**Kick-off memo: VTOL fixed-wing mapping drone**

We are a specialist maker selling through dealers to survey firms. Their crews map fields and quarries that have no runway. A multicopter covers too little ground per battery. We need an aircraft that rises and lands vertically and flies between on a wing. Plan for 600 a year, at a middle price.

**Flight**
- Payload 1 kg. Take-off mass with it under 9 kg.
- 45 minutes in the air at full payload, cruising at 18 m/s or more.
- Hover thrust at least 1.4 times the weight, for gusts.
- Dry-weather use only.

**What it must take**
- The dealers' stock battery: six cells, 22.2 V, 16 Ah, 193 x 77 x 66 mm, 2 kg. Some run 5 mm longer.
- The standard camera: body 76 x 60 x 44 mm, with a downward lens 50 mm across and 18 mm long, two M3 threads 64 mm apart, 12 V, 480 g.

**Ground and transport**
- Span no more than 2.4 m.
- It travels in an estate car, so no piece may be longer than 1.2 m when it is taken down.
- One person rigs it in five minutes without tools.
- It stands and starts on grass 40 mm high, and survives hard landings on uneven ground.

**Safety**
- With everything closed up, the operator must be able to cut power to all propellers by hand, at a place at least 200 mm from the nearest one.

**Dealers**
- Any wing must fit any aircraft without hand fitting.
- Motors, servos and tail surfaces must be replaceable at the dealer's bench.

Layout, materials, processes and suppliers are open. Please show what each main choice costs us in mass or flight time, and name the weak spots plainly.

The designer's answer:

Positions are in mm: sideways from the centreline, aft from the wing's leading edge, up from the floor.

## Decisions

**1. Size everything for 8 kg.** I expect 7.1 kg with the 480 g camera, so 7.6 kg with 1 kg of payload. Harness and glue are uncertain, so loads use 8 kg, or 78.5 N.

**2. Four lift rotors and a separate cruise propeller.** Tilting the lift rotors forward would save the cruise drive's 0.4 kg. But a 17 x 5.5 inch propeller, which hovers well, advances only 140 mm a turn. Even at the motor's unloaded 8,400 rpm that is 19.6 m/s, which leaves hardly any thrust at the 18 m/s asked. A 14 x 8.5 inch cruise propeller at 8,500 rpm advances at 30 m/s.

**3. The cruise motor goes in the nose.** A pusher about 850 mm further aft would need the 1.99 kg battery moved forward by 0.4 x 850 / 1.99 = 170 mm, and a longer nose to hold it.

**4. A 2,100 mm wing of 260 mm chord.** Its 0.54 m² stalls at about 14 m/s (lift coefficient 1.2). At 20 m/s it can therefore pull only (20/14)² = 2 g, which I take as the flight load. Faster flight would load it more, so the flight controller must be set to allow no more than 20 m/s. Each panel's 32 N of lift acts 0.43 m outside the joint: 27.5 N m at 2 g. On the 12 mm carbon main spar that is 27,500 x 5.95 / 494 = 331 MPa, before the panel's own weight relieves it. The full 2.4 m span would raise this to about 400 MPa.

**5. Rotors clear of the wing.** The lift propellers turn level with the wing's top, so their discs must miss it in plan. Motors at 286 ahead and 490 aft leave 70 mm before the leading edge and 14 mm behind the trailing edge. Booms 490 out leave 96 mm between the lift and cruise discs.

**6. Lift loads bypass the foam.**
- Each boom has two 20 mm carbon arms in an aluminium sleeve. At 32 N, an arm sees 32 x 316 = 10.1 N m where it enters the sleeve, or 40 MPa. The sleeve at its wire slot sees about 65 MPa.
- One front rotor at full thrust puts 32 x 480 / 124 = 124 N on the front clamp.
- Clamps, spacers and nut bars meet metal to metal. Two aluminium ribs carry the load to both spars.

**7. Foam shell, hard points where it is loaded.** Laid-up skins cost hours per aircraft. Self-skinning polyurethane foam of 150 kg/m³ gives skin and core in one shot. Screws bear on bonded plastic, plywood or metal.

**8. Sliding, latched joints.** Spars enter the centre section's sleeves by 129 and 110 mm, with 0.1 mm of play. The electrical plugs mate as the panel slides home, and a toggle latch holds it. The tail slides on two longerons. Its latch is underneath, where a tail-first landing opens the joint: 78.5 N x 136 mm / 75 mm = 142 N, against 200 N. At twice the weight it is 285 N, so the longerons must take the other 6.4 N m; their foam seats have to be worked out for it before release.

**9. Raked front legs.** Upright legs would put the feet only 33 mm ahead of the estimated centre of gravity, 73 aft. A 10° rake makes that about 75 mm. Twice the weight on one front leg bends its 10 mm tube by 157 x sin 10° x 234 = 6.4 N m, or 117 MPa.

**10. Payload and battery.** The camera sits 129 aft, so going from 480 g to 1 kg moves the balance only about 4 mm. At 2 g its 2 mm polycarbonate plate sees about 21 MPa. The battery lies under the front hatch in a bay 199 mm long; packs over 194 mm go in tilted.

**11. Drives against their needs.**

| Drive | Needs | Has |
|---|---|---|
| Lift rotor, 32 N | 302 W ideal, about 500 W real | 0.0251 N m/A x 30 A = 0.75 N m peak; 510 W at 6,500 rpm |
| Cruise propeller, full throttle at rest on a full pack | 1.2 N m | 0.0222 x 60 = 1.33 N m peak, 0.9 N m rated, so only briefly |
| Aileron at 20 m/s | 245 Pa x 0.0158 m² x 22 mm = 0.085 N m | 0.15 N m rated |
| Elevator, likewise | 0.08 N m | 0.15 N m rated |
| Rudder, likewise | 0.04 N m | 0.15 N m rated |

The motors are direct drive on two ball bearings. Ailerons use equal 18 mm arms and a pushrod. Tail surfaces push straight onto their servos. The elevators work 25° each way in flight and hang 75° down when parked.

**12. Power and cut-off.** All peaks together take 4 x 30 + 60 + 5 = 185 A; the main plug allows 200 A peak. A removable key on the fuselage's back, 330 aft, cuts all five drives. The avionics are fed ahead of it and stay alive. The key's two leads run one above the other, so their fields nearly cancel. The compass sits 185 mm behind the key, where hover's 50 A should leave about 1 µT. Against the earth's level 20 µT that turns the heading by up to 3°. A transition's 105 A doubles this to about 2 µT and 6°. Both are to be checked in flight.

**13. Cables and air.** Wing cables run inside the panel, drop through the pylon and follow the boom's bore. Two chin inlets feed the cruise motor, slots lie under its controller, and air leaves behind the camera. The airspeed probe's two hoses stay on the left servo cover.

## Making, at 600 aircraft a year
- **Shells, wings, tail surfaces, pylons:** moulded foam, with draft and trailing edges 3.2 mm thick so that they fill.
- **Posts (16 each), screw pads (10), leg mounts, servo covers and frames:** injection-moulded, with draft and a flat for the gate where needed.
- **Ribs, formers, nose frame, plates, tray, firewall, horns:** flat, laser-cut from plywood, ABS or aluminium, or routed from polycarbonate, which a laser chars.
- **Motor seats and boom clamps:** milled aluminium, with 3.5 mm inside corners for the cutter.
- **Leg sockets:** turned. **Boom sleeves and nut bars:** sawn and drilled, with the sleeves' wire slots milled.
- **Bought:** carbon tubes, motors, controllers, propellers, servos, hinges, latches, connectors and electronics. The power and junction boards are FR4, made to our layout.

## Assembly and service
1. Bond leg mounts, nose frame, plug bridge, key plate and longerons into the fuselage from below, and the spar sleeves from the side, then close it with the belly.
2. Lower the soldered harness, camera and deck through the rear hatch, between the spar sleeves.
3. Screw in the firewall and cruise motor through the battery bay, then fit the propeller and the battery tray. The motor comes out the same way, once these are off.
4. Build the tail. One screw from below releases each stabilizer half or the fin, with its flap.
5. Join spars, boom ribs and nut bars in a gauge, bond them into the wing and close its floor. Bond in each wing's plug, and each fuselage's two sockets, against the master halves on that gauge. Each aileron servo comes out on its cover.
6. Level both motor seats of a boom on a flat plate, then bolt the boom on with four screws.
7. Latch on wings and tail, load the battery, close the hatches and insert the key last.

## Check against the brief
- **Payload, camera, battery and voltage:** met. 1 kg at 2 g puts 21 MPa on a plate that yields at about 60; the 50 mm lens has a 51 mm hole, its screws sit 64 mm apart; a 198 mm pack has 199 mm; all drives are 6S.
- **Mass under 9 kg:** met on the estimate, 7.6 to 8 kg; to be weighed.
- **Hover thrust 1.4:** 4 x 32 / 78.5 = 1.63, but on about 500 of 510 W. The 1.4 asked needs 27.5 N a rotor, about 400 W; thrust to be tested.
- **45 minutes:** to be tested. From 284 usable Wh, two minutes of hover take 40, leaving 340 W for cruise. I expect about 320 W, a thin margin; the drag behind it has still to be worked out.
- **18 m/s:** to be tested.
- **Span 2.4 m:** met, 2.1 m.
- **Pieces under 1.2 m:** met. The fuselage is 1,001 mm with its longerons. A wing is 990 x 833 mm with its boom on and the lift propellers turned across; a slimmer pack needs a hex key.
- **Rigging:** no tools, met; five minutes, to be tested.
- **Grass 40 mm:** met on firm, level ground, with the propeller tip at 49 mm; not met on soft or uneven ground, which can use up the 9 mm. The legs must grow; landing trials must set by how much, as longer ones bend more.
- **Hard landings:** to be tested.
- **Cut-off 200 mm from propellers:** met. The key is 160 mm ahead of the rear lift motors and 490 mm inside them, so 515 - 216 = 299 mm from the nearest disc. Under the wing's trailing edge it would be about 235 mm away, but the arm that reaches for it would pass closer to a lift propeller. On the back, the arm comes in from behind, beside the fin, and the lift discs stay 490 - 216 = 274 mm off the centreline.
- **Interchangeable wings:** not shown yet; to be confirmed by swapping wings. The gauge holds the spars' pitch within 0.04 mm, inside the 0.1 mm play. Plugs bonded in while mated would pair a wing with one aircraft, so each half is bonded in against a master half on the gauge, which fits it without play and is set within 0.04 mm. The plugs' own play of 0.05 mm each way, and the 0.05 - 0.02 = 0.03 mm that the spars have left, give 0.08 mm to take that up. Two halves each 0.04 mm off use all of it, so one must be made to float in its rib.
- **Bench replacement:** met. Tail servos are bedded in silicone, which must be cut.
- **Dry weather:** accepted; motors and air slots are unsealed.
- **Middle price:** not costed; parts and hours must be added up first.
- **Cost of each main choice:** partly shown. The cruise drive costs 0.4 kg, the four lift drives 4 x 182 g = 0.73 kg, and hover's 40 Wh 7.5 minutes of cruise. The foam shell's and the wing's shares must follow.

**Weak spots.** Above about 23 N of cruise thrust the aircraft tips onto its nose on the ground (5.2 N m / 0.227 m). Full thrust is 48 N, so a run-up would tip it over, and holding it puts hands by the propeller. The flight controller therefore blocks the cruise motor until the lift rotors have raised the aircraft, and again before it touches down. Only a setting does this, so dealers test the block, and that motor, with its propeller off. The wing plug's 60 A pins have no reserve over two lift motors at peak, so a plug with larger pins must be chosen. The main spar needs a proof load before release.

## Legs still too short
The model that follows still has the short legs. They hold up release, as rough landings depend on longer ones.

design.py (build123d, millimetres) builds the pieces and their assembly, and ends with product, the parts list, where each made piece names the folder of its shop programs. Its other words: bodies: what moves as one, the first standing still; joins: how the copies of a body hold; joints: a tree, each at 0 in the pose drawn; loops: pins that close a linkage; cables: drawn only; order: each copy with the way it comes from, and how far; show: about six seconds of the product at work; carries: the load of its use; yearly: how many are made in a year; spec: the ratings, loads, sizes and flows of such a product; drives: what moves each axis; tools: tool points with their payload; balances: it walks, flies, swims or balances. Part 1 of 4:

FILE: design.py
"""VTOL fixed-wing drone: four lift rotors on two booms, a nose propeller, one fin.

x runs along the span (+x is the left wing), y aft from the wing's leading edge, z up from the floor.
"""

import math
from functools import cache
from itertools import accumulate

from build123d import *


# ---------------------------------------------------------------- fuselage
# The airframe is moulded in black, self-skinning rigid polyurethane foam of 150 kg/m3, on carbon tubes
POD = [  # y, half width, bottom, top, height of the widest line, fullness above it and below it
    (-285, 39, 188, 266, 227, 2.0, 2.0),
    (-282, 43, 184, 270, 227, 2.0, 2.1),
    (-270, 49, 178, 274, 226, 2.2, 2.4),
    (-245, 55, 170, 280, 225, 2.5, 2.7),
    (-215, 60, 163, 285, 224, 2.8, 3.0),
    (-150, 68, 155, 296, 224, 3.4, 3.4),
    (-75, 75, 151, 306, 224, 3.4, 3.6),
    (30, 79, 150, 308, 225, 2.9, 3.5),
    (130, 79, 152, 305, 226, 2.8, 3.4),
    (230, 76, 158, 296, 226, 3.0, 3.2),
    (300, 72, 164, 288, 225, 3.0, 3.1),
    (450, 60, 177, 272, 220, 3.0, 3.0),
    (595, 49, 186, 259, 216, 3.0, 3.0),
    (700, 45, 190, 250, 215, 3.0, 3.0),
    (820, 44, 199, 232, 215, 3.0, 3.0),
    (880, 40, 208, 220, 214.5, 3.0, 3.0),
]
NOSE_Y, NOSE_Z, TAIL_Y, END_Y = POD[0][0], POD[0][4], 599, POD[-1][0]
SEAM = [(NOSE_Y, 187), (430, 214)]  # the belly's joint rises under the widest line, then runs level
POD_WALL, RIM_WALL, ROOF, ROOF_END, SHOULDER = 6, 5, 11, (250, 320), 0.08  # roof and shoulders are thicker round the hatches
DRAFT = math.tan(math.radians(1))
BOND = 0.1  # glue line
FIT = 0.3  # play across a moulded or laser-cut seat
GATE_ROOM = 0.5  # beside the stub of a moulding's gate
HATCHES = {  # y and half width of each corner, from front to rear
    "battery": [(-212, 43), (-140, 58), (-75, 61), (20, 59)],  # its sides leave a finger's room beside the pack
    "avionics": [(40, 64), (246, 58)],
}
CUP_Y, CUP_D, CUP_DEEP, CUP_LIP, CUP_WALL = -12, 18, 9, 0.8, 3.5  # the finger cup in the battery hatch
BLISTER_Y, BLISTER_R, BLISTER_H = 650, 14, 7  # ahead of the fin
HATCH_R, HATCH_GAP, HATCH_T, HATCH_LEAN, LEDGE = 14, 0.3, 6, 30, 5
MAGNET_D, MAGNET_T, MAGNET_IN, MAGNET_DROP, MAGNET_WALL = 10, 3, 9, 7.5, 3.5  # two pairs hold each hatch
INSERT_D, ROOT_SPACER_BORE = 4, 3.2  # M3 heat-set inserts, and the spacers that the tail's three are drawn against
POST_D, POST_H, POST_FOOT_D, POST_FOOT_T, POST_SUNK, SHELF_W = 8.4, 8, 12, 1.5, 2, 20  # every M3 screw bears on a post, not on foam
SCREW_PAD, PAD_PITCH = (20, 8, 6), 10.5  # takes tapping screws
M3_CLEAR, M3_SINK, M4_CLEAR, PILOT = 3.4, 6.72, 4.5, 1.7
LEAD, MILL_R = 0.5, 3.5  # lead-in chamfers, and the inside corners of milled pieces
SHEET, PLY, PLATE = 2, 3, 4  # aluminium and polycarbonate, plywood, ABS
TRAY_Z, TRAY_Y, TRAY_HALF = 183, (-200, -8), 43
TRAY_SCREWS = [(x, y) for y in (-190, -18) for x in (-29, 29)]
BATTERY, BATTERY_Y, STRAP_YS, STRAP_W, STRAP_T = (77, 193, 66), -103.5, (-160, -47), 20, 1.5
HANDLE, MAT_T = (16, 84, 24), 2  # the pack's webbing handle, and the grip mat under it
BATTERY_Z = TRAY_Z + PLY + MAT_T
STOP_X, STOP_L, STOP_PLAY, STOP_TOP = (21, 38), 14, 3, 195  # the blocks before and behind the pack, which may run 5 long
INLET, INLET_AT = (18, 20), (14, -243)  # the cruise motor's two air inlets
OUTLET_Y = 352  # the cooling air leaves here
MAIN_PLUG, PLUG_PITCH, PLUG_EARS, PLUG_SCREW_X = (28, 14, 22), 14, (48, 10, 3), 19  # QS8 with 8 mm contacts
MAIN_PLUG_Y, BRIDGE, BRIDGE_Z, BRIDGE_LAP, BRIDGE_FOOT = 6, (130, 14), 262, 11, 40  # it lies on a bridge just under the hatch
KEY_AT, KEY_FLANGE_T, KEY_PLATE = (0, 330, 270), 5, (60, 24)  # the arming key, on the fuselage's back, far from the lift propellers
XT90, XT90_PITCH, XT90_H = (21, 10, 18), 11, 21  # the plugs of the three drive branches
CRUISE_ESC, CRUISE_ESC_Y = (36, 71, 13), -95
FLOOR_Z = 174  # top of the posts in the centre section
VOLTS, LIFT_AMPS, CRUISE_AMPS = 22.2, 30, 60  # a 6S pack, and each motor's peak
BOARD_T, BOARD_R, POWER_HOLE, JUNCTION_HOLE = 1.6, 3, 3.2, 2.4
POWER_BOARD, POWER_BOARD_Y = (86, 68), 50  # it passes through the avionics hatch
POWER_SCREWS = [(x, y) for y in (-1, 30) for x in (-39, 39)]  # a driver reaches them before and behind the main spar
POWER_PADS = {"armed": (-28, -25.5), "minus": (7, 1.5), "avionics": (-4, 1.5)}  # its pigtails, from the board's middle
BRANCHES = {  # middle of the fuse, middle of the socket, and the side of its plus pin
    "cruise": ((-2, -25.5), (30.5, -25.5), -1), "left wing": ((21, -12), (24, 1.5), 1), "right wing": ((-21, -12), (-24, 1.5), -1),
}
FUSE_PITCH, BRANCH_AMPS = 30, 70  # a MIDI fuse has M5 eyes 30 apart
WIRE_HOLES = {"battery": 4.8, "feed": 3.75, "fuse": 5.3, "socket": 4.8}  # plated holes for 8 and 12 AWG, fuses and XT90
POWER_PLUGS = {"regulator": (27, 29.5), "autopilot 1": (10, 29.5), "autopilot 2": (-8, 29.5), "camera": (-26, 29.5)}
BAY, BAY_Y, BAY_PITCH, STANDOFF_L = (84, 88), 129, (68, 76), 50  # camera plate and deck
CAMERA, LENS_D, LENS_L, CAMERA_SCREW_X = (76, 60, 44), 50, 18, 32
DECK_Z = FLOOR_Z + SHEET + STANDOFF_L
AUTOPILOT, PAD_T, RADIO, RADIO_X = (38, 56, 16), 3, (18, 40, 10), 32
PORT_PITCH, PORT_DEEP, DECK_HOLES = (22, 8), 3, (32, 72)  # the flight controller's twelve sockets
REGULATOR, REGULATOR_Y = (24, 44, 11), 222
BUTTON_AT, BUTTON_D = (75.5, 215, 220), 10
GPS_D, GPS_H, GPS_Y, GPS_Z = 50, 15, 515, 241  # it hangs under the roof, which lets radio through, well behind the key's leads
LONGERON_AT, LONGERON_Y = (29, SEAM[1][1]), (440, 690)  # they lie in the joint between the shells
SADDLE_X, SADDLE_YS, TAIL_SADDLE_YS = 20, [(434, 456), (578, 606)], [(592, 618), (672, 696)]
TAIL_PLUG, TAIL_PLUG_Z = (22, 10), 223  # nine pins
TAIL_LATCH_Z = 184  # the tail's latch lies under the joint

# ---------------------------------------------------------------- wing (z from its flat underside)
SPAN, CHORD, WING_Z = 2100, 260, 237
ROOT_X, TIP_X, BOOM_X = 192, 930, 490
# The section, from the trailing edge forward along the underside: a flat, then a radius through an angle.
FOIL = [(200, 150, 22), (1, 4.5, 118), (1, 30, 22), (1, 150, 16), (1, 400, 13.1)]
FOIL_POINTS = (12, 8, 1, 5, 1, 3, 0, 6, 0, 9, 7)  # points on each flat and arc, where the section is lofted
BACK_SLOPE = sum(angle for _, _, angle in FOIL) - 180
EDGE_T = 3.2  # trailing edges are as thin as foam fills
FAIRING, FAIRING_ABOUT = [(62, 1.2), (74, 1.11), (86, 1.045), (98, 1.01), (110, 1)], (60, 8)  # x, scale of the section
TIP = [  # x, leading edge, trailing edge, share of the thickness
    (TIP_X, 0, 260, 1), (965, 0, 259, 1), (1000, 0, 257, 1), (1022, 1, 254, 1), (1034, 8, 251, 1),
    (1042, 22, 248, 0.99), (1047, 38, 244, 0.95), (1049, 50, 240, 0.89), (SPAN / 2, 62, 235, 0.8),
]
TIP_Z = 15.3  # the height of the leading edge, which the tip thins toward
SPARS = [(70, 16.5, 12, 60, 900), (180, 9.2, 10, 79, 530)]  # y, z, diameter, inner end, length
TUBE_WALL, TUBE_PLAY = 1, 0.1  # roll-wrapped carbon tube
TUBE_FIT = FIT - TUBE_PLAY
CAP_AT, CAP_D, CAP_T, CAP_HOLE = (95, 93, 31.5), 13, 1.5, 10  # the round cap on each stub
# Each panel is moulded hollow and open below; a floor closes it into a torsion box
FOIL_WALL, NOSE_CELL_Y, MAIN_CELL_Y, STUB_CELL = 5, (20, 59), (81, 170), (85, (85, 168))
NOSE_CELLS, MAIN_CELLS = [(203, 326), (332, 456), (524, 676), (682, 834), (840, 992)], [(186, 702), (708, 847), (853, 992)]
FLOOR_Y, FLOOR_STEP, FLOOR_END = (15, 191), (616, 180), 998  # it narrows beyond the rear spar
BOOM_BAY, BOOM_RIB_INSET, BOARD_CEILING = (54, (57, 203)), 3.3, 19  # width over both ribs, from and to
WIRE_WAY, WIRE_SLOT = (122, 14), (26, 14)  # y and z of the cables in the wing, and their way into the fuselage
WING_PLUG = (36, 14, 12)  # two power and nine signal pins
JUNCTION, JUNCTION_Y, JUNCTION_Z, JUNCTION_PITCH = (30, 50), 123, 15.5, 42
JUNCTION_FEED, JUNCTION_DRIVE_Y, JUNCTION_PORT_Y, JUNCTION_SIDE_Y = (11.5, 12), 6, 13.5, 8  # its pads and sockets
XT30_PITCH, XT30_H, FEED_X = 5, 11, 425  # the junction board's own plug lies in the cable way
LATCH_BACK, LATCH_Y, LATCH_REACH, LATCH_PAD, CATCH_PAD = 11, 200, 13.2, -11.75, 18.2  # from the joint to its pivot; from there to each pad
AILERON_X, HINGE_Y, COVE_Y, HINGE_XS, END_GAP = (610, 900), 205, 197, (635, 755, 875), 1
HINGE_D, HINGE_L, HINGE_HOLE, KNUCKLE_D, KNUCKLE_W, KNUCKLE_EYE = 3, 22, 3.1, 4.6, 5, 1.8  # pinned nylon hinge points
SERVO_AT, ARM_L, EYE_D, ROD_L = (645, 150), 18, 2.03, 35  # eyes run 0.03 over their pins
CLEVIS_W, CLEVIS_H, CLEVIS_L, CLEVIS_THROAT = 5.4, 5, 15, 7
COVER_AT, COVER, COVER_T, WINDOW, WINDOW_R, COVER_PITCH = (653, 140), (80, 72), 1.5, (62, 52), 3, (71, 62)
HORN_T, HORN_FOOT = 2, (4, 22, 4)  # the foot: from and to behind the hinge, depth
PITOT_AT, PITOT_D, PITOT_L, PITOT_DROP, PITOT_MAST = (673, 122), 4, 34, 16, 8  # under the left servo's cover
NIPPLE_L, NIPPLE_PITCH, AIRSPEED, AIRSPEED_Y = 4, 3.4, (9, 20, 16), 148

# ---------------------------------------------------------------- booms and legs
BOOM_Z, ARM_D, SLEEVE_D = 223, 20, 22
SLEEVE_Y, ARM_BOND = (30, 226), 70
SLOT_Y, SLOT = 123, (13, 42)
PIN_D, PIN_L, PIN_HOLE = 3, 5, 3.02  # dowels in reamed holes clock each sleeve in its clamps
CLAMP_YS, CLAMP_W, CLAMP_T, CLAMP_EAR, CLAMP_RING, CLAMP_GAP, CLAMP_BOLT_X = (70, 194), 52, 12, 3.9, 2.5, 0.1, 20
SPACER_D, SPACER_L, NUT_BAR = 8, 12, (BOOM_BAY[0], 10, 6)
EAR_Z = BOOM_Z - WING_Z + CLAMP_GAP + CLAMP_EAR  # top of the upper clamps' ears
NUT_BAR_Z = EAR_Z + SPACER_L
PYLON_W, PYLON_Y = 60, (22, 210)
SEAT_YS = (-210, 414)  # mouths of the front and rear motor seats
SEAT_L, SEAT_W, SEAT_TOP, SEAT_PLATE, SEAT_WALL = 96, 35, 13, 3.5, 2
SEAT_FLARE, SEAT_KNEE, SEAT_TIP, SEAT_END_WALL = 54, 30, 6, 3
COLLAR_L, COLLAR_D, LUG_HALF, LUG_LOW, SLIT = 24, 25, 6.5, -19.5, 1.5
PINCH_YS, PINCH_Z, SEAT_WAY_D, SEAT_EYE_D = (6, 18), -15.5, 16, 10
LEAD_NOTCH_Y, LEAD_NOTCH_D = 95, 10  # for the motor's leads
MOTOR_Y, MOTOR_PCD = 76, 25  # four M3 on a 25 circle, the usual pattern of 50 mm outrunners
MOTOR_D, MOTOR_H, PROP_R, PROP_PITCH, PROP_HUB, PROP_SCREWS = 57, 27, 216, 140, 6, 12
LIFT_ESC, LIFT_ESC_Y = (17, 30, 8), 46
LEG_AT, LEG_D, LEG_BOSS_D, LEG_BOSS_Z = (168, 40), 10, 20, -1
LEG_RAKE = 10  # the front feet stand under the leading edge, 18 degrees ahead of the centre of gravity
LEG_LS, LEG_DEEPS = (253, 253, 226), (20.5, 20.5, 46.5)  # left, right and tail; how far each reaches past its socket's shoulder
MOUNT_W, MOUNT_EYE, MOUNT_WEB = 18, 20, 3  # ties a front leg to the main spar's sleeve
TAIL_LEG_Y, TAIL_BOSS_Z = 735, 186
SOCKET_D, SOCKET_L, FLANGE_D, FLANGE_T, FLANGE_BEVEL, SOCKET_DEEP = 14, 20, 22, 5, 3, 20.5
FOOT_D, FOOT_H, FOOT_SOLE = 14, 22, 6.5

# ---------------------------------------------------------------- cruise drive
CRUISE_D, CRUISE_L, CRUISE_PCD, SHAFT_D = 50, 48, 30, 6  # four M4 on a 30 circle, the pattern of 41 mm outrunners
FIREWALL_Y, FIREWALL_W, FIREWALL_PCD, NOSE_FRAME_W, MOTOR_GAP, LEAD_WAY = -221, 62, 70, 74, 2.5, 14
ADAPTER_D, ADAPTER_L, STUD_L, NOSE_HOLE = 16, 21, 21, 19  # the motor's knurled propeller seat passes through the nose face
CRUISE_R, CRUISE_PITCH, CRUISE_HUB, WASHER = 178, 216, 10, (12, 6.4, 1.6)

# ---------------------------------------------------------------- tail
STAB_Z, STAB_Y, STAB_T, STAB_ROOT, STAB_TIP = SEAM[1][1], 724, 16, 46, 290
ELEVATOR_Y, ELEVATOR_TIP, ELEVATOR_DROOP = 816, 247, 75
FIN_Z, RUDDER_Y, RUDDER_TOP = 251.5, 835, 470
FIN = [(FIN_Z, 720, 880, 20), (485, 772, 880, 13)]  # z, leading edge, trailing edge, thickness
FIN_CAP = [(495, 777, 879, 12), (503, 788, 876, 9.5), (507, 802, 871, 6), (508, 815, 865, 3)]
STAB_CAP = [(282, 725, 880, 15), (287, 729, 878, 11), (289.5, 736, 875, 6), (STAB_TIP, 742, 872, 3)]
HINGE_GAP, TAIL_HINGES = 0.7, (20, 120)  # from a flap's tip to each hinge
ROOT_PAD_Y, ROOT_PAD_H, RUDDER_PAD_Y = (720, 834), 21, (790, 852)  # the flat roots that hold the tail's servos
TAIL_TUBE_D, STAB_TUBE_L, FIN_TUBE_Z = 8, 280, (206, 346)
STAB_TUBE_Y, FIN_TUBE_Y, FIN_SLEEVE_L, FIN_SCREW_Y = 771, 787, 46, 756
TONGUE, TONGUE_AT, TONGUE_END = (52, 14), (31, 745), 6  # a screw clamps each stabilizer's tongue at this x and y
SPINE, LEAD_BAY = (11, (723, 797)), ((785, 815), (207, 227))  # the tail's solid middle, and the room for its servos' leads

# Mini servo, from the underside of its ears, with its long end toward -x
SERVO_X, SERVO_W, SERVO_DOWN, SERVO_UP, SERVO_BOSS = (-22.5, 6.5), 13, 19, 7, 10
SERVO_EARS, SERVO_EAR_T, SERVO_HOLES, SERVO_LUG = (-28, 12), 2, (-25.25, 9.25), (4.2, 4.8, 9.5)
ARM_Z, ARM_T, ARM_HUB, ARM_W, DOG_L, SPLINE_D, DOG_RELIEF = 11, 3, 7, 4, 16, 5, (5, 2)

X, Y, Z = Vector(1, 0, 0), Vector(0, 1, 0), Vector(0, 0, 1)
CUT, KEEP = Mode.SUBTRACT, Mode.INTERSECT
ON_BASE = (Align.CENTER, Align.CENTER, Align.MIN)
FAR = 1200
LEG_UP = Z.rotate(Axis.X, -LEG_RAKE)


# ================================================================ features and outlines
def at(point, way=Z, along=None):
    """The place whose z points that way, and whose x points along."""
    return Plane(point, x_dir=along, z_dir=way).location


def both(size):
    return -size, size


def around(middle, size):
    return middle - size / 2, middle + size / 2


def corners(pitch, x=0, y=0):
    return [(u, v) for v in around(y, pitch[1]) for u in around(x, pitch[0])]


def diagonal(circle):
    return corners((circle / math.sqrt(2),) * 2)


def block(x, y, z):
    """A block between two limits on each axis."""
    low, high = zip(*(sorted(limits) for limits in (x, y, z)))
    return Solid.make_box(*(b - a for a, b in zip(low, high)), Plane(low))


def peg(x, y, z, radius=3):
    """A block or pocket with round corners and draft: it has its size at the second z, and widens toward the first."""
    def rim(level, more):
        face = Face.make_rect(abs(x[1] - x[0]) + 2 * more, abs(y[1] - y[0]) + 2 * more, Plane((sum(x) / 2, sum(y) / 2, level)))
        return face.fillet_2d(radius + more, face.vertices()).outer_wire()

    return Solid.make_loft([rim(z[0], abs(z[1] - z[0]) * DRAFT), rim(z[1], 0)], True)


def profile_bar(x, points):
    """An outline through places (y, z), between two limits along the span."""
    return Solid.extrude(Face(Wire.make_polygon([(x[0], y, z) for y, z in points])), X * (x[1] - x[0]))


def slab(x, y, z, mode=Mode.ADD):
    add(block(x, y, z), mode=mode)


def rods(points, way, length, d, mode=Mode.ADD):
    """Posts, or with CUT holes, from each point that way."""
    with Locations(*[at(point, way) for point in points]):
        Cylinder(d / 2, length, align=ON_BASE, mode=mode)


def bores(points, way, length, d, lead=LEAD):
    """Holes with a lead-in chamfer at the mouth."""
    cutter = Solid.make_cylinder(d / 2, length).fuse(Solid.make_cone(d / 2 + lead, d / 2, lead))
    with Locations(*[at(point, way) for point in points]):
        add(cutter, mode=CUT)


def rounded_block(size, radius):
    """A case that stands on z = 0, with round upright edges."""
    with BuildSketch() as plan:
        RectangleRounded(size[0], size[1], radius)
    extrude(plan.sketch, amount=size[2])


def fair(rows, place):
    """The sizes at a place, on curves through the rows that never overshoot them; a row begins with its place."""
    k = min(max(sum(row[0] <= place for row in rows) - 1, 0), len(rows) - 2)

    def rate(i, j):
        i = min(max(i, 0), len(rows) - 2)
        return (rows[i + 1][j] - rows[i][j]) / (rows[i + 1][0] - rows[i][0])

    def slope(i, j):
        p, q = rate(i - 1, j), rate(i, j)
        return 2 * p * q / (p + q) if p * q > 0 else 0

    h = rows[k + 1][0] - rows[k][0]
    t = (place - rows[k][0]) / h
    return [(1 + 2 * t) * (1 - t) ** 2 * rows[k][j] + t * (1 - t) ** 2 * h * slope(k, j)
            + t * t * (3 - 2 * t) * rows[k + 1][j] + t * t * (t - 1) * h * slope(k + 1, j) for j in range(1, len(rows[0]))]


def even(rows, count):
    """Rows at even steps along a tip's outline, for a fair loft."""
    run = [0, *accumulate(math.hypot(b[0] - a[0], (b[1] - a[1] + a[2] - b[2]) / 2) for a, b in zip(rows, rows[1:]))]
    return [fair([(s, *row) for s, row in zip(run, rows)], run[-1] * k / (count - 1)) for k in range(count)]


def pod_row(y):
    return fair(POD, y)


def round_points(y, half, mid, high, power):
    """Places along half a superellipse, from +x over its crown to -x."""
    turns = [(math.cos(k * math.pi / 16), math.sin(k * math.pi / 16)) for k in range(17)]
    return [Vector(0, y, mid) + Vector(half * c, 0, high * s) * (abs(c) ** power + abs(s) ** power) ** (-1 / power) for c, s in turns]


def half_round(y, half, mid, high, power):
    ends = [Z * (high * way * math.pi / 16) for way in (1, -1)]
    return Edge.make_spline(round_points(y, half, mid, high, power), ends, parameters=list(range(17)), scale=False)


def pod_halves(y, inset=0):
    """The sizes of the two superellipse halves that meet on the pod's widest line at y."""
    half, bottom, top, mid, above, below = pod_row(y)
    return [(y, half - inset, mid, top - inset - mid, above), (y, half - inset, mid, bottom + inset - mid, below)]


def stations(front, rear):
    """The places of a loft's sections; they close up toward the nose."""
    places = [front]
    while places[-1] < rear:
        places.append(places[-1] + min(1 + 0.35 * (places[-1] - NOSE_Y), 30))
    return [front + (y - front) * (rear - front) / (places[-1] - front) for y in places]


@cache
def pod(front, rear, inset=0):
    """The fuselage's outer body from front to rear, or what lies inset below its surface."""
    return Solid.make_loft([Wire([half_round(*half) for half in pod_halves(y, inset)]) for y in stations(front, rear)])


def seam_z(y):
    (front, low), (rear, high) = SEAM
    return min(low + (high - low) * (y - front) / (rear - front), high)


def beyond_seam(z):
    """All that lies between the belly's joint and that height."""
    ys = (NOSE_Y - 100, SEAM[1][0], END_Y + 100)
    return profile_bar(both(FAR), [*[(y, seam_z(y)) for y in ys], (ys[-1], z), (ys[0], z)])


@cache
def cabin(grow=0):
    """The room in the fuselage: an arch under the roof, with walls that open downward for the mould's core."""
    sections = []
    for y in stations(FIREWALL_Y - grow, TAIL_Y + grow):
        half, bottom, top, mid, above, below = pod_row(y)
        rim = half * (1 - (max(mid - seam_z(y), 0) / (mid - bottom)) ** below) ** (1 / below)
        roof, = fair([(NOSE_Y, ROOF), (ROOF_END[0], ROOF), (ROOF_END[1], POD_WALL), (END_Y, POD_WALL)], y)
        arch = half_round(y, rim - RIM_WALL - (mid - seam_z(y)) * DRAFT + grow, mid, top - roof + grow - mid, above - SHOULDER * (roof - POD_WALL))
        feet = [arch @ end + Vector(s * DRAFT, 0, -1) * 50 for end, s in ((1, -1), (0, 1))]
        sections.append(Wire([arch, *Wire.make_polygon([arch @ 1, *feet, arch @ 0], False).edges()]))
    return Solid.make_loft(sections)


def foil_edges(inset):
    """The wing's section from the lower trailing edge round the nose to where its straight back begins."""
    point, heading, edges = Vector(0, CHORD, 0), 180, []
    inward = lambda angle: Vector(0, math.sin(math.radians(angle)), -math.cos(math.radians(angle)))
    for flat, radius, angle in FOIL:
        end = point + X.cross(inward(heading)) * flat
        centre = end + inward(heading) * radius
        edges.append(Edge.make_line(point + inward(heading) * inset, end + inward(heading) * inset))
        edges.append(Edge.make_three_point_arc(*[centre - inward(heading - angle * k / 2) * (radius - inset) for k in range(3)]))
        heading -= angle
        point = centre - inward(heading) * radius
    return edges


def back_z(y, inset=0):
    """Height of the wing's straight back at y."""
    start = foil_edges(inset)[-1] @ 1
    return start.Z - (y - start.Y) * math.tan(math.radians(BACK_SLOPE))


def back_edge(inset, end=CHORD):
    return Edge.make_line(foil_edges(inset)[-1] @ 1, (0, end, back_z(end, inset)))


def foil_bar(x):
    """A straight length of the wing's section between two limits along the span."""
    outline = Wire([*foil_edges(0), back_edge(0), Edge.make_line(back_edge(0) @ 1, Y * CHORD)])
    return Solid.extrude(Face(outline).moved(Pos(X * x[0])), X * (x[1] - x[0]))


def under(edges, x):
    """What lies under a run of the section's edges, between two limits along the span."""
    ends = edges[-1] @ 1, edges[0] @ 0
    skirt = Wire.make_polygon([ends[0], *[(0, end.Y, -30) for end in ends], ends[1]], False)
    return Solid.extrude(Face(Wire([*edges, *skirt.edges()])).moved(Pos(X * x[0])), X * (x[1] - x[0]))


def under_floor(inset, x=both(FAR)):
    return under(foil_edges(inset)[:2], x)


def under_roof(inset, x=both(FAR)):
    return under([*foil_edges(inset)[6:], back_edge(inset)], x)


def stretched(x, along=1, up=1, about=(0, 0), to=(0, 0)):
    """The wing's section as one fair curve, scaled along and up about one point, which then lies at another. Its trailing edge never thins."""
    edges = [*foil_edges(0), back_edge(0)]
    points = [edge @ (k / count) for edge, count in zip(edges, FOIL_POINTS) for k in range(count)] + [edges[-1] @ 1]
    knots = [0, *accumulate((b - a).length for a, b in zip(points, points[1:]))]
    swell = [math.copysign(max(1 - up, 0) * EDGE_T / 2 * p.Y / CHORD, knot - CHORD) for p, knot in zip(points, knots)]
    points = [Vector(x, to[0] + along * (p.Y - about[0]), to[1] + up * (p.Z - about[1]) + more) for p, more in zip(points, swell)]
    return Wire([Edge.make_spline(points, parameters=knots), Edge.make_line(points[-1], points[0])])


def stub_body(s):
    """A wing stub with its root fairing, on that side."""
    rows = FAIRING + [(FAIRING[-1][0] + (STUB_END - FAIRING[-1][0]) * k / 5, 1) for k in range(1, 6)]
    return Solid.make_loft([stretched(s * x, k, k, FAIRING_ABOUT, FAIRING_ABOUT) for x, k in rows])


def tip_sections():
    return [stretched(x, (rear - front) / CHORD, thick, (0, TIP_Z), (front, TIP_Z)) for x, front, rear, thick in even(TIP, 22)]


def tail_half(y, front, rear, thick):
    """Half the thickness of a symmetric NACA section at y."""
    u = max((y - front) / (rear - front), 0)
    return 5 * thick * (0.2969 * u ** 0.5 - 0.126 * u - 0.3516 * u ** 2 + 0.2843 * u ** 3 - 0.1036 * u ** 4) + u * EDGE_T / 2


def tail_section(x, front, rear, thick):
    """A tail surface's section at x, with its thickness along z."""
    places = [(front + (rear - front) * (k / 10) ** 2, k) for k in range(-10, 11)]
    points = [Vector(x, y, math.copysign(tail_half(y, front, rear, thick), k)) for y, k in places]
    return Wire([Edge.make_spline(points, parameters=list(range(21))), Edge.make_line(points[-1], points[0])])


def flap_section(x, radius, length):
    """A control surface's section about its hinge: a round nose and two flats to the trailing edge."""
    lean = math.asin(radius / math.hypot(length, EDGE_T / 2)) - math.atan2(EDGE_T / 2, length)
    side = [Vector(x, radius * math.sin(lean), s * radius * math.cos(lean)) for s in (1, -1)]
    edge = [Vector(x, length, s * EDGE_T / 2) for s in (1, -1)]
    return Wire([Edge.make_three_point_arc(side[0], (x, -radius, 0), side[1]), Edge.make_line(side[1], edge[1]),
                 Edge.make_line(edge[1], edge[0]), Edge.make_line(edge[0], side[0])])


def fin_row(z):
    share = (z - FIN[0][0]) / (FIN[1][0] - FIN[0][0])
    return [a + (b - a) * share for a, b in zip(*FIN)]


STAB = [(x, STAB_Y, END_Y, STAB_T) for x in (STAB_ROOT, STAB_TIP - 16)]
ELEVATOR_R = tail_half(ELEVATOR_Y, *STAB[0][1:])
AILERON_R = back_z(HINGE_Y) / (1 + 1 / math.cos(math.radians(BACK_SLOPE)))
ARM_X = SERVO_AT[0] + ARM_Z + ARM_T / 2  # the plane of the aileron's servo arm and horn
UPRIGHT = at((0, 0, 0), -X, Z)  # turns a surface that was built along x into a fin
WING = Pos(0, 0, WING_Z)
SIDES = (1, -1)  # left, right
STUB_END, PANEL_X = around(ROOT_X, 2 * PLY)  # a plywood rib or former faces each side of a joint
BODY, CONE = (NOSE_Y, TAIL_Y - PLY), (TAIL_Y + PLY, END_Y)
BACK_UP = Z.rotate(Axis.X, -BACK_SLOPE)
LATCHES = [*[WING * at((s * (ROOT_X - LATCH_BACK), LATCH_Y, back_z(LATCH_Y)), BACK_UP, X * s) for s in SIDES],
           at((0, TAIL_Y - LATCH_BACK, TAIL_LATCH_Z), -Z, Y)]
LATCH_PADS = [latch * Pos(LATCH_PAD, 0, 0) for latch in LATCHES]
CATCH_PADS = [latch * Pos(CATCH_PAD, 0, 0) * Rot(0, 0, 90) for latch in LATCHES]
LEGS = [at((s * LEG_AT[0], LEG_AT[1], WING_Z + LEG_BOSS_Z), LEG_UP, X) for s in SIDES] + [Pos(0, TAIL_LEG_Y, TAIL_BOSS_Z)]


# ================================================================ fuselage
def roof_z(x, y):
    half, _, top, mid, above, _ = pod_row(y)
    return mid + (top - mid) * (1 - (x / half) ** above) ** (1 / above)


def hatch_plan(name, grow=0, lean=HATCH_LEAN):
    """A hatch's outline through the roof. Its sides lean outward, so that the shoulders have no feather edge."""
    rims = []
    for z in (260, 320):
        left = [(half + (z - roof_z(half, y)) * math.tan(math.radians(lean)), y) for y, half in HATCHES[name]]
        with BuildSketch(Plane.XY.offset(z)) as plan:
            Polygon(*left, *[(-x, y) for x, y in reversed(left)], align=None)
            if grow:
                offset(amount=grow, kind=Kind.INTERSECTION)
            fillet(plan.vertices(), HATCH_R + grow)
        rims.append(plan.sketch.face())
    return Solid.make_loft([rim.outer_wire() for rim in rims], True) if lean else Solid.extrude(rims[0], Z * 60)


def magnet_seats(name):
    """Where a hatch's two magnets meet the fuselage's."""
    return [Vector(0, y, round(pod_row(y)[2], 1) - MAGNET_DROP) for y in (HATCHES[name][0][0] + MAGNET_IN, HATCHES[name][-1][0] - MAGNET_IN)]


def magnet_lugs(name):
    """The tabs of a hatch's ledge that hold its magnets."""
    reach = MAGNET_D / 2 + MAGNET_WALL
    return [peg(both(reach), (seat.Y - out * reach, seat.Y + out * (MAGNET_IN + 2)), (seat.Z + 10, seat.Z - MAGNET_T - MAGNET_WALL), 6)
            for seat, out in zip(magnet_seats(name), (-1, 1))]


def pad_pocket(place):
    """The pocket of a screw pad; it opens straight up or down, whichever way the pad faces."""
    floor = Face.make_rect(SCREW_PAD[0] + 2 * GATE_ROOM, SCREW_PAD[1] + 2 * FIT, Plane(place).offset(-SCREW_PAD[2]))
    for way in (Plane(place).z_dir, Z * math.copysign(1, Plane(place).z_dir.Z)):
        add(Solid.extrude(floor, way * 2 * SCREW_PAD[2]), mode=CUT)


def saddles(spans, root, tip):
    """Blocks on both side walls, in which the longerons lie."""
    return [peg((s * SADDLE_X, s * 90), span, (root, tip)) for s in SIDES for span in spans]


def longeron_points(y):
    return [(x, y, LONGERON_AT[1]) for x in both(LONGERON_AT[0])]


def longeron_grooves():
    rods(longeron_points(LONGERON_Y[0] - 1), Y, LONGERON_Y[1] - LONGERON_Y[0] + 2, TAIL_TUBE_D + BOND, CUT)


def air_slots(y, rows):
    """Rows of five cooling slots in the belly."""
    with BuildSketch(Plane.XY.offset(pod_row(y)[1] - 10)) as slots:
        with Locations((0, y)), GridLocations(9, 18, 5, rows):
            SlotOverall(12, 4, rotation=90)
    extrude(slots.sketch, amount=24, mode=CUT)


FIREWALL_SCREWS = [(x, FIREWALL_Y, NOSE_Z + z) for x, z in diagonal(FIREWALL_PCD)]
POWER_BOARD_SCREWS = [(x, POWER_BOARD_Y + y) for x, y in POWER_SCREWS]
BRIDGE_Y = MAIN_PLUG_Y + PLUG_EARS[1] / 2
PLUG_SCREWS = [(x, BRIDGE_Y, BRIDGE_Z) for x in both(PLUG_SCREW_X)]
KEY_SCREWS = [Vector(KEY_AT) + Y * y + Z * PLATE for y in both(PLUG_SCREW_X)]
FRONT_STOP_Y, REAR_STOP_Y = around(BATTERY_Y, BATTERY[1] + 2 * STOP_PLAY)
BAY_SCREWS = corners(BAY_PITCH, 0, BAY_Y)
BELLY_POSTS = [Vector(x, y, TRAY_Z) for x, y in TRAY_SCREWS] + [Vector(x, y, FLOOR_Z) for x, y in POWER_BOARD_SCREWS + BAY_SCREWS]


def motor_room(grow=0):
    """The cruise motor's tunnel and the slot for its frame, both open below."""
    half, front, low = CRUISE_D / 2 + MOTOR_GAP + grow, FIREWALL_Y - CRUISE_L - MOTOR_GAP - grow, SEAM[0][1] - 5
    with BuildPart() as room:
        with BuildSketch(Plane.XZ.offset(-front)):
            with Locations((0, low)):
                SlotOverall(2 * (NOSE_Z - low + half), 2 * half, rotation=90)
        extrude(amount=front - FIREWALL_Y)
        chamfer(room.faces().sort_by(Axis.Y)[0].edges(), 3)
        with BuildSketch(Plane.XZ.offset(PLATE + grow - FIREWALL_Y)):
            with Locations((0, low)):
                RectangleRounded(NOSE_FRAME_W + FIT + 2 * grow, NOSE_FRAME_W + 2 * (NOSE_Z - low + grow), 10)
        extrude(amount=-PLATE - grow - 1)
    return room.part


def leg_pocket(s):
    """The room for a leg mount in a stub, open below."""
    y, z = SPARS[0][:2]
    roof = block(both(ROOT_X), (LEG_AT[1] - LEG_BOSS_D, CHORD / 2), (0, 50)).cut(under_roof(BOOM_RIB_INSET)).moved(WING)
    return peg(around(s * LEG_AT[0], LEG_BOSS_D), (LEG_AT[1] - LEG_BOSS_D / 2, y + MOUNT_EYE / 2), (150, WING_Z + z + MOUNT_EYE / 2 + BOND), 1).cut(roof)


def sleeve_holes():
    return [Solid.make_cylinder(d / 2 + TUBE_WALL + BOND / 2, FAR, Plane((-FAR / 2, y, WING_Z + z), z_dir=X)) for y, z, d, *_ in SPARS]


def flank_openings():
    """Each stub's cell and cable slot, the arming key's window and the button's seat."""
    (cell_x, cell_y), (key_x, key_y, key_z) = STUB_CELL, KEY_AT
    with BuildPart() as openings:
        with BuildSketch(Plane.YZ):
            with Locations((WIRE_WAY[0], WING_Z + WIRE_WAY[1])):
                SlotOverall(*WIRE_SLOT)
        extrude(amount=cell_x + 1, both=True)
        add([(under_roof(FOIL_WALL) & block((s * cell_x, s * ROOT_X), cell_y, (FOIL_WALL, FAR))).moved(WING) for s in SIDES])
        slab(around(key_x, MAIN_PLUG[1] + 1), around(key_y, PLUG_EARS[0]), (key_z, FAR))
        rods([BUTTON_AT], X, 10, BUTTON_D + 4)
        rods([BUTTON_AT], -X, 12, BUTTON_D + 2 * BOND)
    return openings.part


def make_fuselage():
    """Nose, flanks, back and both wing stubs in one moulding, open below."""
    key_x, key_y, key_z = KEY_AT
    with BuildPart() as room:
        add(cabin())
        add([lug for name in HATCHES for lug in magnet_lugs(name)] + saddles(SADDLE_YS, 280, 160), mode=CUT)
        add([peg((s * (BRIDGE[0] / 2 - BRIDGE_LAP), s * 90), around(BRIDGE_Y, BRIDGE_FOOT), (300, BRIDGE_Z)) for s in SIDES], mode=CUT)
        slab(around(key_x, KEY_PLATE[1] + 2), around(key_y, KEY_PLATE[0] + 2), (key_z + PLATE, FAR), CUT)
        rods([(0, GPS_Y, GPS_Z + GPS_H)], Z, 20, GPS_D - 10, CUT)
    with BuildPart() as fuselage:
        add(pod(*BODY))
        add([stub_body(s).moved(WING) for s in SIDES])
        add(beyond_seam(0), mode=CUT)
        add(room.part, mode=CUT)
        add(motor_room(), mode=CUT)
        rods([(0, NOSE_Y, NOSE_Z)], Y, ADAPTER_L, NOSE_HOLE, CUT)
        for name in HATCHES:
            ledges = [block(both(FAR), around(HATCHES[name][end][0], 2 * LEDGE), (0, FAR)) for end in (0, -1)]
            add(hatch_plan(name).cut(ledges[0].fuse(ledges[1], *magnet_lugs(name)) & pod(*BODY, HATCH_T)), mode=CUT)
            add(hatch_plan(name, -LEDGE, 0).cut(*magnet_lugs(name)), mode=CUT)
            rods([seat - Z * MAGNET_T for seat in magnet_seats(name)], Z, 20, MAGNET_D + FIT, CUT)
        add(sleeve_holes(), mode=CUT)
        add(flank_openings(), mode=CUT)
        longeron_grooves()
        for s, pad in zip(SIDES, LATCH_PADS):
            add(leg_pocket(s), mode=CUT)
            pad_pocket(pad)
            cap = (s * CAP_AT[0], CAP_AT[1], WING_Z + CAP_AT[2])
            rods([cap], Z, 5, CAP_D + FIT, CUT)
            rods([cap], -Z, 8, CAP_HOLE, CUT)  # the socket's leads are guided through here
    return fuselage.part


def make_belly():
    """The pan that closes the fuselage, with a shelf for each post, the pack's stops, the air ways and the camera's window."""
    with BuildPart() as room:
        add(pod(INLET_AT[1] - INLET[1] + 4, TAIL_Y, POD_WALL))
        for x, y, z in BELLY_POSTS:
            add(peg((x - math.copysign(SHELF_W / 2, x), math.copysign(90, x)), around(y, SHELF_W), (150, z - POST_H + POST_SUNK), 6), mode=CUT)
        add(peg(both(REGULATOR[0] / 2), around(REGULATOR_Y, 34), (150, FLOOR_Z)), mode=CUT)
        add(saddles(SADDLE_YS, 170, 220), mode=CUT)
        add(peg(both(SADDLE_X + 5), (LATCH_PADS[2].position.Y - 16, CONE[0] + 5), (180, TAIL_LATCH_Z + 12)), mode=CUT)
        for s in SIDES:  # a dam under the motor's frame turns the air up through the motor
            add(peg((s * LEAD_WAY / 2, s * 90), around(FIREWALL_Y - PLATE / 2, 8), (160, 195)), mode=CUT)
    with BuildPart() as belly:
        add(pod(*BODY))
        add(beyond_seam(FAR), mode=CUT)
        add(room.part, mode=CUT)
        for y, out in ((FRONT_STOP_Y, -1), (REAR_STOP_Y, 1)):
            stops = [peg([s * x for x in STOP_X], (y, y + out * STOP_L), (150, STOP_TOP)) for s in SIDES]
            add([stop & pod(*BODY, POD_WALL / 2) for stop in stops])
        bores([post - Z * (POST_H - POST_SUNK) for post in BELLY_POSTS], -Z, POST_SUNK, POST_FOOT_D + FIT)
        longeron_grooves()
        pad_pocket(LATCH_PADS[2])
        rods([(0, BAY_Y, FLOOR_Z)], -Z, 30, LENS_D + 2, CUT)
        air_slots(CRUISE_ESC_Y, 4)
        air_slots(OUTLET_Y, 4)
        with BuildSketch():
            with Locations(*[(x, INLET_AT[1]) for x in both(INLET_AT[0])]):
                RectangleRounded(*INLET, 6)
        extrude(amount=NOSE_Z, mode=CUT)
    return belly.part


def make_hatch(name, cup=False):
    floor = Vector(0, CUP_Y, round(pod_row(CUP_Y)[2]) - CUP_DEEP)
    with BuildPart() as hatch:
        add(pod(*BODY))
        add(hatch_plan(name, -HATCH_GAP), mode=KEEP)
        add(pod(*BODY, HATCH_T), mode=CUT)
        rods(magnet_seats(name), Z, MAGNET_T, MAGNET_D + FIT, CUT)
        if cup:  # a fingertip grips under its lip, which strips off the mould while the foam is warm
            rods([floor - Z * CUP_WALL], Z, CUP_DEEP, CUP_D + 2 * (CUP_LIP + CUP_WALL))
            rods([floor], Z, 20, CUP_D, CUT)
            with Locations(floor):
                Cone(CUP_D / 2 + CUP_LIP, CUP_D / 2, CUP_DEEP - 3, align=ON_BASE, mode=CUT)
    return hatch.part


def make_battery_hatch():
    return make_hatch("battery", cup=True)


def make_avionics_hatch():
    """It is pushed up from inside, through the battery's opening."""
    return make_hatch("avionics")


def make_post():
    """Stands on its foot, which is bonded to the foam. Its bore takes an insert, or a spacer where a screw passes through."""
    with BuildPart() as post:
        Cone(POST_D / 2 + POST_H * DRAFT, POST_D / 2, POST_H, align=ON_BASE)
        Cylinder(POST_FOOT_D / 2, POST_FOOT_T, align=ON_BASE)
        slab((POST_FOOT_D / 2 - GATE_ROOM, FAR), both(FAR), both(FAR), CUT)
        bores([(0, 0, POST_H)], -Z, POST_H, INSERT_D, 0.3)
    return post.part


def make_screw_pad():
    """Bonded into the foam below z = 0. A latch or a catch takes its outer holes, a junction board the middle one."""
    long, wide, deep = SCREW_PAD
    with BuildPart() as pad:
        add(peg(both(long / 2), both(wide / 2), (0, -deep)))
        rods([(x, 0, 0) for x in (0, *around(0, PAD_PITCH))], -Z, deep, PILOT, CUT)
    return pad.part


def make_plug_bridge():
    """Carries the main plug; a long foot at each end is bonded under a block in the fuselage's shoulder."""
    with BuildPart() as bridge:
        with BuildSketch() as plan:
            Rectangle(*BRIDGE)
            with GridLocations(BRIDGE[0] - BRIDGE_LAP, 0, 2, 1):
                Rectangle(BRIDGE_LAP, BRIDGE_FOOT)
            fillet(plan.vertices(), 3)
            with Locations(*[(x, 0) for x in both(PLUG_SCREW_X)]):
                Circle(INSERT_D / 2, mode=CUT)
        extrude(amount=PLATE)
    return bridge.part


def make_key_plate():
    """Bonded under the fuselage's roof; the arming socket is screwed to it."""
    with BuildPart() as plate:
        with BuildSketch():
            RectangleRounded(*KEY_PLATE, 3)
            RectangleRounded(MAIN_PLUG[0] + 1, MAIN_PLUG[1] + 1, 1, mode=CUT)
            with Locations(*[(x, 0) for x in both(PLUG_SCREW_X)]):
                Circle(M3_CLEAR / 2, mode=CUT)
        extrude(amount=PLATE)
    return plate.part


def make_tail_former():
    """Faces one side of the tail's joint; its y is the height."""
    with BuildPart() as former:
        with BuildSketch():
            with BuildLine():
                for half in pod_halves(TAIL_Y):
                    points = [(point.X, point.Z) for point in round_points(*half)]
                    for k in range(0, 16, 2):
                        ThreePointArc(*points[k:k + 3])
            make_face()
            with Locations(*[(x, z) for x, _, z in longeron_points(TAIL_Y)]):
                Circle((TAIL_TUBE_D + TUBE_FIT) / 2, mode=CUT)
            with Locations((0, TAIL_PLUG_Z)):
                Rectangle(TAIL_PLUG[0] + FIT, TAIL_PLUG[1] + FIT, mode=CUT)
            with Locations(*[(0, z) for z in around(TAIL_PLUG_Z, 40)]):
                SlotOverall(38, 16, mode=CUT)
        extrude(amount=PLY)
    return former.part


def tray_blank():
    front, rear = TRAY_Y
    with BuildPart() as tray:
        with BuildSketch() as plan:
            Polygon((7 - TRAY_HALF, front), (TRAY_HALF - 7, front), (TRAY_HALF, front + 24), (TRAY_HALF, rear),
                    (-TRAY_HALF, rear), (-TRAY_HALF, front + 24), align=None)
            fillet(plan.vertices(), 4)
            with Locations(*[(s * (BATTERY[0] / 2 + 10), y) for s in (1, -1) for y in STRAP_YS]):
                RectangleRounded(20, STRAP_W + 2, 1, mode=CUT)  # notches keep the straps in place
            with Locations(*[(x, CRUISE_ESC_Y) for x in both(28)]):
                SlotOverall(70, 12, rotation=90, mode=CUT)
        extrude(amount=PLY)
    return tray.part


def make_battery_tray():
    """Its screws lie flush under the grip mat."""
    with BuildPart() as tray:
        add(tray_blank())
        with Locations(*[(x, y, PLY) for x, y in TRAY_SCREWS]):
            CounterSinkHole(M3_CLEAR / 2, M3_SINK / 2, counter_sink_angle=90)
    return tray.part


def bay_plate(holes):
    with BuildPart() as plate:
        with BuildSketch():
            RectangleRounded(*BAY, 5)
            with Locations(*corners(BAY_PITCH)):
                Circle(M3_CLEAR / 2, mode=CUT)
            for x, y, d in holes:
                with Locations((x, y)):
                    Circle(d / 2, mode=CUT)
        extrude(amount=SHEET)
    return plate.part


def make_camera_plate():
    return bay_plate([(0, 0, LENS_D + 1), *[(x, 0, M3_CLEAR) for x in both(CAMERA_SCREW_X)]])


def make_avionics_deck():
    return bay_plate([(x, y, 8) for x, y in corners(DECK_HOLES)])


def bare_board(size, *holes):
    with BuildPart() as board:
        with BuildSketch():
            RectangleRounded(*size, BOARD_R)
            for places, d in holes:
                with Locations(*places):
                    Circle(d / 2, mode=CUT)
        extrude(amount=BOARD_T)
    return board.part


def pin_pair(middle, pitch, side=1):
    """Two holes in a row along x; the first lies on that side."""
    return [(x, middle[1]) for x in around(middle[0], -side * pitch)]


def make_power_board():
    holes = [([place], WIRE_HOLES["feed" if name == "avionics" else "battery"]) for name, place in POWER_PADS.items()]
    for fuse, socket, _ in BRANCHES.values():
        holes += [(pin_pair(fuse, FUSE_PITCH), WIRE_HOLES["fuse"]), (pin_pair(socket, XT90_PITCH), WIRE_HOLES["socket"])]
    return bare_board(POWER_BOARD, (POWER_SCREWS, POWER_HOLE), *holes)


def make_junction_board():
    return bare_board(JUNCTION, ([(0, y) for y in around(0, JUNCTION_PITCH)], JUNCTION_HOLE),
                      ([(JUNCTION_FEED[0], y) for y in both(JUNCTION_FEED[1])], WIRE_HOLES["feed"]))


def make_leg_socket():
    """Stands on its shoulder; the sleeve is bonded into a boss, the leg into the sleeve."""
    with BuildPart() as socket:
        with BuildSketch(Plane.XZ):
            Polygon((LEG_D / 2, -FLANGE_T), (FLANGE_D / 2 - FLANGE_BEVEL, -FLANGE_T), (FLANGE_D / 2, FLANGE_BEVEL - FLANGE_T), (FLANGE_D / 2, 0),
                    (SOCKET_D / 2, 0), (SOCKET_D / 2, SOCKET_L - LEAD), (SOCKET_D / 2 - LEAD, SOCKET_L), (LEG_D / 2, SOCKET_L), align=None)
        revolve(axis=Axis.Z)
        chamfer(socket.edges().group_by(Axis.Z)[0].sort_by(SortBy.LENGTH)[0], LEAD)
    return socket.part


def make_leg_mount():
    """A cup for the leg's socket along z, tied by a web and two flanges to an eye that is bonded round the main spar's sleeve."""
    (y, z, d, *_), high = SPARS[0], SOCKET_DEEP + 1.5
    eye = Plane(LEGS[0]).to_local_coords(Vector(LEG_AT[0], y, WING_Z + z))
    level = Pos(eye.Y, eye.Z) * Rot(0, 0, LEG_RAKE)
    with BuildPart() as mount:
        with BuildSketch(Plane.YZ):
            with Locations(level):
                Circle(MOUNT_EYE / 2)
                Rectangle(MOUNT_EYE, z, align=(Align.CENTER, Align.MAX))
            with Locations(*[level * Pos(0, up) for up in (MOUNT_WEB - z, 0)]):
                Rectangle(eye.Y - 1, MOUNT_WEB, align=(Align.MAX, Align.CENTER))
            with Locations(level):
                Circle(d / 2 + TUBE_WALL + BOND / 2, mode=CUT)
            with Locations(level * Pos(0, 4.6 - z)):
                SlotOverall(MOUNT_EYE - 5, 4.4, mode=CUT)
        extrude(amount=MOUNT_W / 2, both=True, taper=0.6)
        with BuildSketch(Plane.YZ):
            with Locations(level * Pos(1 - MOUNT_EYE / 2, 0)):
                Rectangle(eye.Y - MOUNT_EYE / 2, z - MOUNT_WEB, align=(Align.MAX, Align.MAX))
        extrude(amount=MOUNT_WEB / 2, both=True)
        with BuildSketch(Plane.XZ):
            Polygon((0, 0), (LEG_BOSS_D / 2, 0), (LEG_BOSS_D / 2, high), (0, high + 1), align=None)
        revolve(axis=Axis.Z)
        Cone(SOCKET_D / 2 + 0.25, SOCKET_D / 2 + 0.05, SOCKET_DEEP, align=ON_BASE, mode=CUT)
    return mount.part


# ================================================================ cruise drive
def make_nose_frame():
    """Bonded in the nose round the motor, with a gap below for its leads; the firewall is screwed to its back."""
    with BuildPart() as frame:
        with BuildSketch():
            RectangleRounded(NOSE_FRAME_W, NOSE_FRAME_W, 10)
            Circle(CRUISE_D / 2 + MOTOR_GAP, mode=CUT)
            Rectangle(LEAD_WAY, NOSE_FRAME_W, align=(Align.CENTER, Align.MAX), mode=CUT)
            with Locations(*diagonal(FIREWALL_PCD)):
                Circle(INSERT_D / 2, mode=CUT)
        extrude(amount=PLATE)
    return frame.part


def make_firewall():
    with BuildPart() as firewall:
        with BuildSketch():
            RectangleRounded(FIREWALL_W, FIREWALL_W, 6)
            Circle(7, mode=CUT)
            with Locations(*diagonal(FIREWALL_PCD)):
                Circle(M3_CLEAR / 2, mode=CUT)
            with Locations(*diagonal(CRUISE_PCD)):
                Circle(M4_CLEAR / 2, mode=CUT)
            with PolarLocations(21, 4):
                Circle(6, mode=CUT)  # air for the motor
        extrude(amount=SHEET)
    return firewall.part


def make_cruise_stator():
    """Stands on its mounting face."""
    with BuildPart() as stator:
        rods([(0, 0, 0)], Z, 6, CRUISE_D - 2)
        with PolarLocations(CRUISE_D / 2 - 1, 4):
            Cylinder(8, 12, mode=CUT)
        rods([(0, 0, 0)], Z, 36, 18)  # bearing tube
        rods([(0, 0, 9)], Z, 30, 39)  # coils
        rods([(0, 0, 14)], Z, 20, 41)  # laminations
        with Locations((0, 0, 24)), PolarLocations(18, 12):
            Box(12, 1.6, 32, mode=CUT)
        rods([(0, 0, 0)], Z, CRUISE_L, SHAFT_D + 0.1, CUT)
        rods([(x, y, 0) for x, y in diagonal(CRUISE_PCD)], Z, 6, 4, CUT)
    return stator.part


HUB_SEAT = CRUISE_L + ADAPTER_L  # from the motor's mounting face to the propeller's

def make_cruise_rotor():
    """The can with its shaft and its propeller adapter, whose knurled seat is drawn smooth."""
    with BuildPart() as rotor:
        rods([(0, 0, 7)], Z, CRUISE_L - 7, CRUISE_D)
        chamfer(rotor.edges().group_by(Axis.Z)[-1], 2.5)
        rods([(0, 0, 7)], Z, CRUISE_L - 12, 41.6, CUT)  # inside the magnets
        with Locations((0, 0, CRUISE_L)), PolarLocations(14, 6):
            Cylinder(4.5, 12, mode=CUT)
        rods([(0, 0, 1)], Z, HUB_SEAT + STUD_L - 1, SHAFT_D)
        chamfer(rotor.edges().group_by(Axis.Z)[-1], 0.6)
        rods([(0, 0, CRUISE_L)], Z, ADAPTER_L, ADAPTER_D)
    return rotor.part


def blade_section(centre, way, along, chord, thick, twist):
    """A symmetric blade section, square to that way, with its chord twisted away from along."""
    plane = Plane(centre, x_dir=along, z_dir=way)
    c, s = math.cos(math.radians(twist)), math.sin(math.radians(twist))
    shape = [(chord / 2 * math.cos(t), thick / 2 * math.sin(t) * (1 + 0.35 * math.cos(t))) for t in (k * math.pi / 6 for k in range(12))]
    points = [plane.from_local_coords((u * c - v * s, u * s + v * c)) for u, v in shape]
    return Wire([Edge.make_spline(points, periodic=True, parameters=list(range(13)))])


def two_blades(rows, pitch, hub, rise):
    """A propeller along y on a hub so high. Rows give radius, chord and thickness; the twist grows by rise a millimetre until it meets the pitch."""
    twist = lambda r: min(math.degrees(math.atan(pitch / (2 * math.pi * r))), (r - rows[0][0]) * rise)
    blade = Solid.make_loft([blade_section((0, r, hub / 2), Y, -X, chord, thick, twist(r)) for r, chord, thick in rows])
    rods([(0, 0, 0)], Z, hub, 24)
    add([blade, blade.rotate(Axis.Z, 180)])


def make_cruise_propeller():
    """14 x 8.5 inch, for turning anticlockwise seen from the front."""
    rows = [(7, 14, 7), (28, 16, 5.4), (50, 24, 4.2), (71, 27.5, 3.5), (92, 28, 3), (114, 24.5, 2.4), (135, 20, 1.9), (157, 15, 1.5), (CRUISE_R, 5, 0.7)]
    with BuildPart() as propeller:
        two_blades(rows, CRUISE_PITCH, CRUISE_HUB, 1.1)
        bores([(0, 0, 0)], Z, CRUISE_HUB, SHAFT_D + 0.05, 0.3)
    return propeller.part


# ================================================================ wing
def spar_holes():
    for y, z, d, *_ in SPARS:
        with Locations((y, z)):
            Circle((d + TUBE_FIT) / 2, mode=CUT)


def make_root_rib():
    """Faces one side of a wing's joint, and carries its half of the plug."""
    with BuildPart() as rib:
        with BuildSketch(Plane.YZ):
            add(Plane.YZ.to_local_coords(foil_bar((-PLY, 0)).faces().sort_by(Axis.X)[-1]))
            spar_holes()
            with Locations(WIRE_WAY):
                Rectangle(WING_PLUG[0] + FIT, WING_PLUG[1] + FIT, mode=CUT)
        extrude(amount=PLY)
    return rib.part


BOOM_BOLTS = [(x, y) for y in CLAMP_YS for x in both(CLAMP_BOLT_X)]
BOOM_RIB_XS = [x - SHEET / 2 for x in around(BOOM_X, BOOM_BAY[0] - SHEET)]
BOARD_PADS = [WING * at((s * BOOM_X, y, JUNCTION_Z), -Z, X) for s in SIDES for y in around(JUNCTION_Y, JUNCTION_PITCH)]


def make_boom_rib():
    """A pair of these, threaded on both spars, carries the two nut bars over a boom."""
    blank = under_roof(BOOM_RIB_INSET) & block((-SHEET, 0), BOOM_BAY[1], (0, FAR))
    with BuildPart() as rib:
        with BuildSketch(Plane.YZ):
            add(Plane.YZ.to_local_coords(blank.faces().sort_by(Axis.X)[-1]))
            spar_holes()
            with Locations(*[(y, NUT_BAR_Z + NUT_BAR[2] / 2) for y in CLAMP_YS]):
                Rectangle(NUT_BAR[1] + 2 * BOND, NUT_BAR[2] + 2 * BOND, mode=CUT)
            with Locations((WIRE_WAY[0], 11.5)):
                SlotOverall(60, 14, mode=CUT)
        extrude(amount=SHEET)
    return rib.part


def make_nut_bar():
    """Bonded through both boom ribs; a pair of clamps is bolted to it through two spacers, metal on metal."""
    with BuildPart() as bar:
        Box(*NUT_BAR, align=ON_BASE)
        rods([(x, 0, 0) for x in both(CLAMP_BOLT_X)], Z, NUT_BAR[2], 4, CUT)
    return bar.part


def floor_plan(grow=0):
    """An upright prism on the outline of the left panel's floor."""
    (front, rear), (step, narrow), root = FLOOR_Y, FLOOR_STEP, PANEL_X - 10 * grow
    with BuildSketch(Plane.XY.offset(-10)) as plan:
        Polygon((root, front - grow), (FLOOR_END + grow, front - grow), (FLOOR_END + grow, narrow + grow), (step + grow, narrow + grow),
                (step + grow, rear + grow), (root, rear + grow), align=None)
        fillet([v for v in plan.vertices() if v.X > BOOM_X], 4)
    return Solid.extrude(plan.sketch.face(), Z * 30)


AILERON_HOLES = [(Vector(x, HINGE_Y, AILERON_R), -Y) for x in HINGE_XS]  # from each hinge's pin into the wing


def hinged(blank, holes):
    """A moulding with the holes for its hinges' shanks drilled in it."""
    with BuildPart() as part:
        add(blank)
        for pin, way in holes:
            rods([pin], way, HINGE_L + LEAD, HINGE_HOLE, CUT)
    return part.part


@cache
def wing_blank():
    """The left panel with its tip, as moulded: cells, spar channels and the boom's bay are open below."""
    bay_x, bay_y = around(BOOM_X, BOOM_BAY[0] + FIT), (BOOM_BAY[1][0] - FIT, BOOM_BAY[1][1] + FIT)
    with BuildPart() as cells:
        add([peg(x, y, (-5, 30), 4) for spans, y in ((NOSE_CELLS, NOSE_CELL_Y), (MAIN_CELLS, MAIN_CELL_Y)) for x in spans])
        slab(bay_x, bay_y, (-5, 30))
        add(under_roof(FOIL_WALL), mode=KEEP)
        add(peg(around(BOOM_X, JUNCTION[0]), around(JUNCTION_Y, JUNCTION[1] + 10), (30, BOARD_CEILING)), mode=CUT)
        for x in BOOM_RIB_XS:
            add(under_roof(BOOM_RIB_INSET - BOND) & block(around(x + SHEET / 2, SHEET + FIT), bay_y, (-5, FAR)))
    with BuildPart() as wing:
        add(Solid.extrude(Face(stretched(TIP_X)), X * (PANEL_X - TIP_X)))
        add(Solid.make_loft(tip_sections()))
        slab(AILERON_X, (COVE_Y, FAR), both(50), CUT)
        add(under_floor(FOIL_WALL) & floor_plan(BOND), mode=CUT)
        add(cells.part, mode=CUT)
        for y, z, d, start, length in SPARS:
            with BuildSketch(Plane.YZ):
                with Locations((y, 0)):
                    SlotOverall(2 * z + d + BOND, d + BOND, rotation=90)
            extrude(amount=start + length + 1, mode=CUT)
        for pad in (CATCH_PADS[0], *BOARD_PADS[:2]):
            pad_pocket(WING.inverse() * pad)
    return wing.part


@cache
def make_left_wing():
    return hinged(wing_blank(), AILERON_HOLES)


def make_right_wing():
    return mirror(make_left_wing(), Plane.YZ)
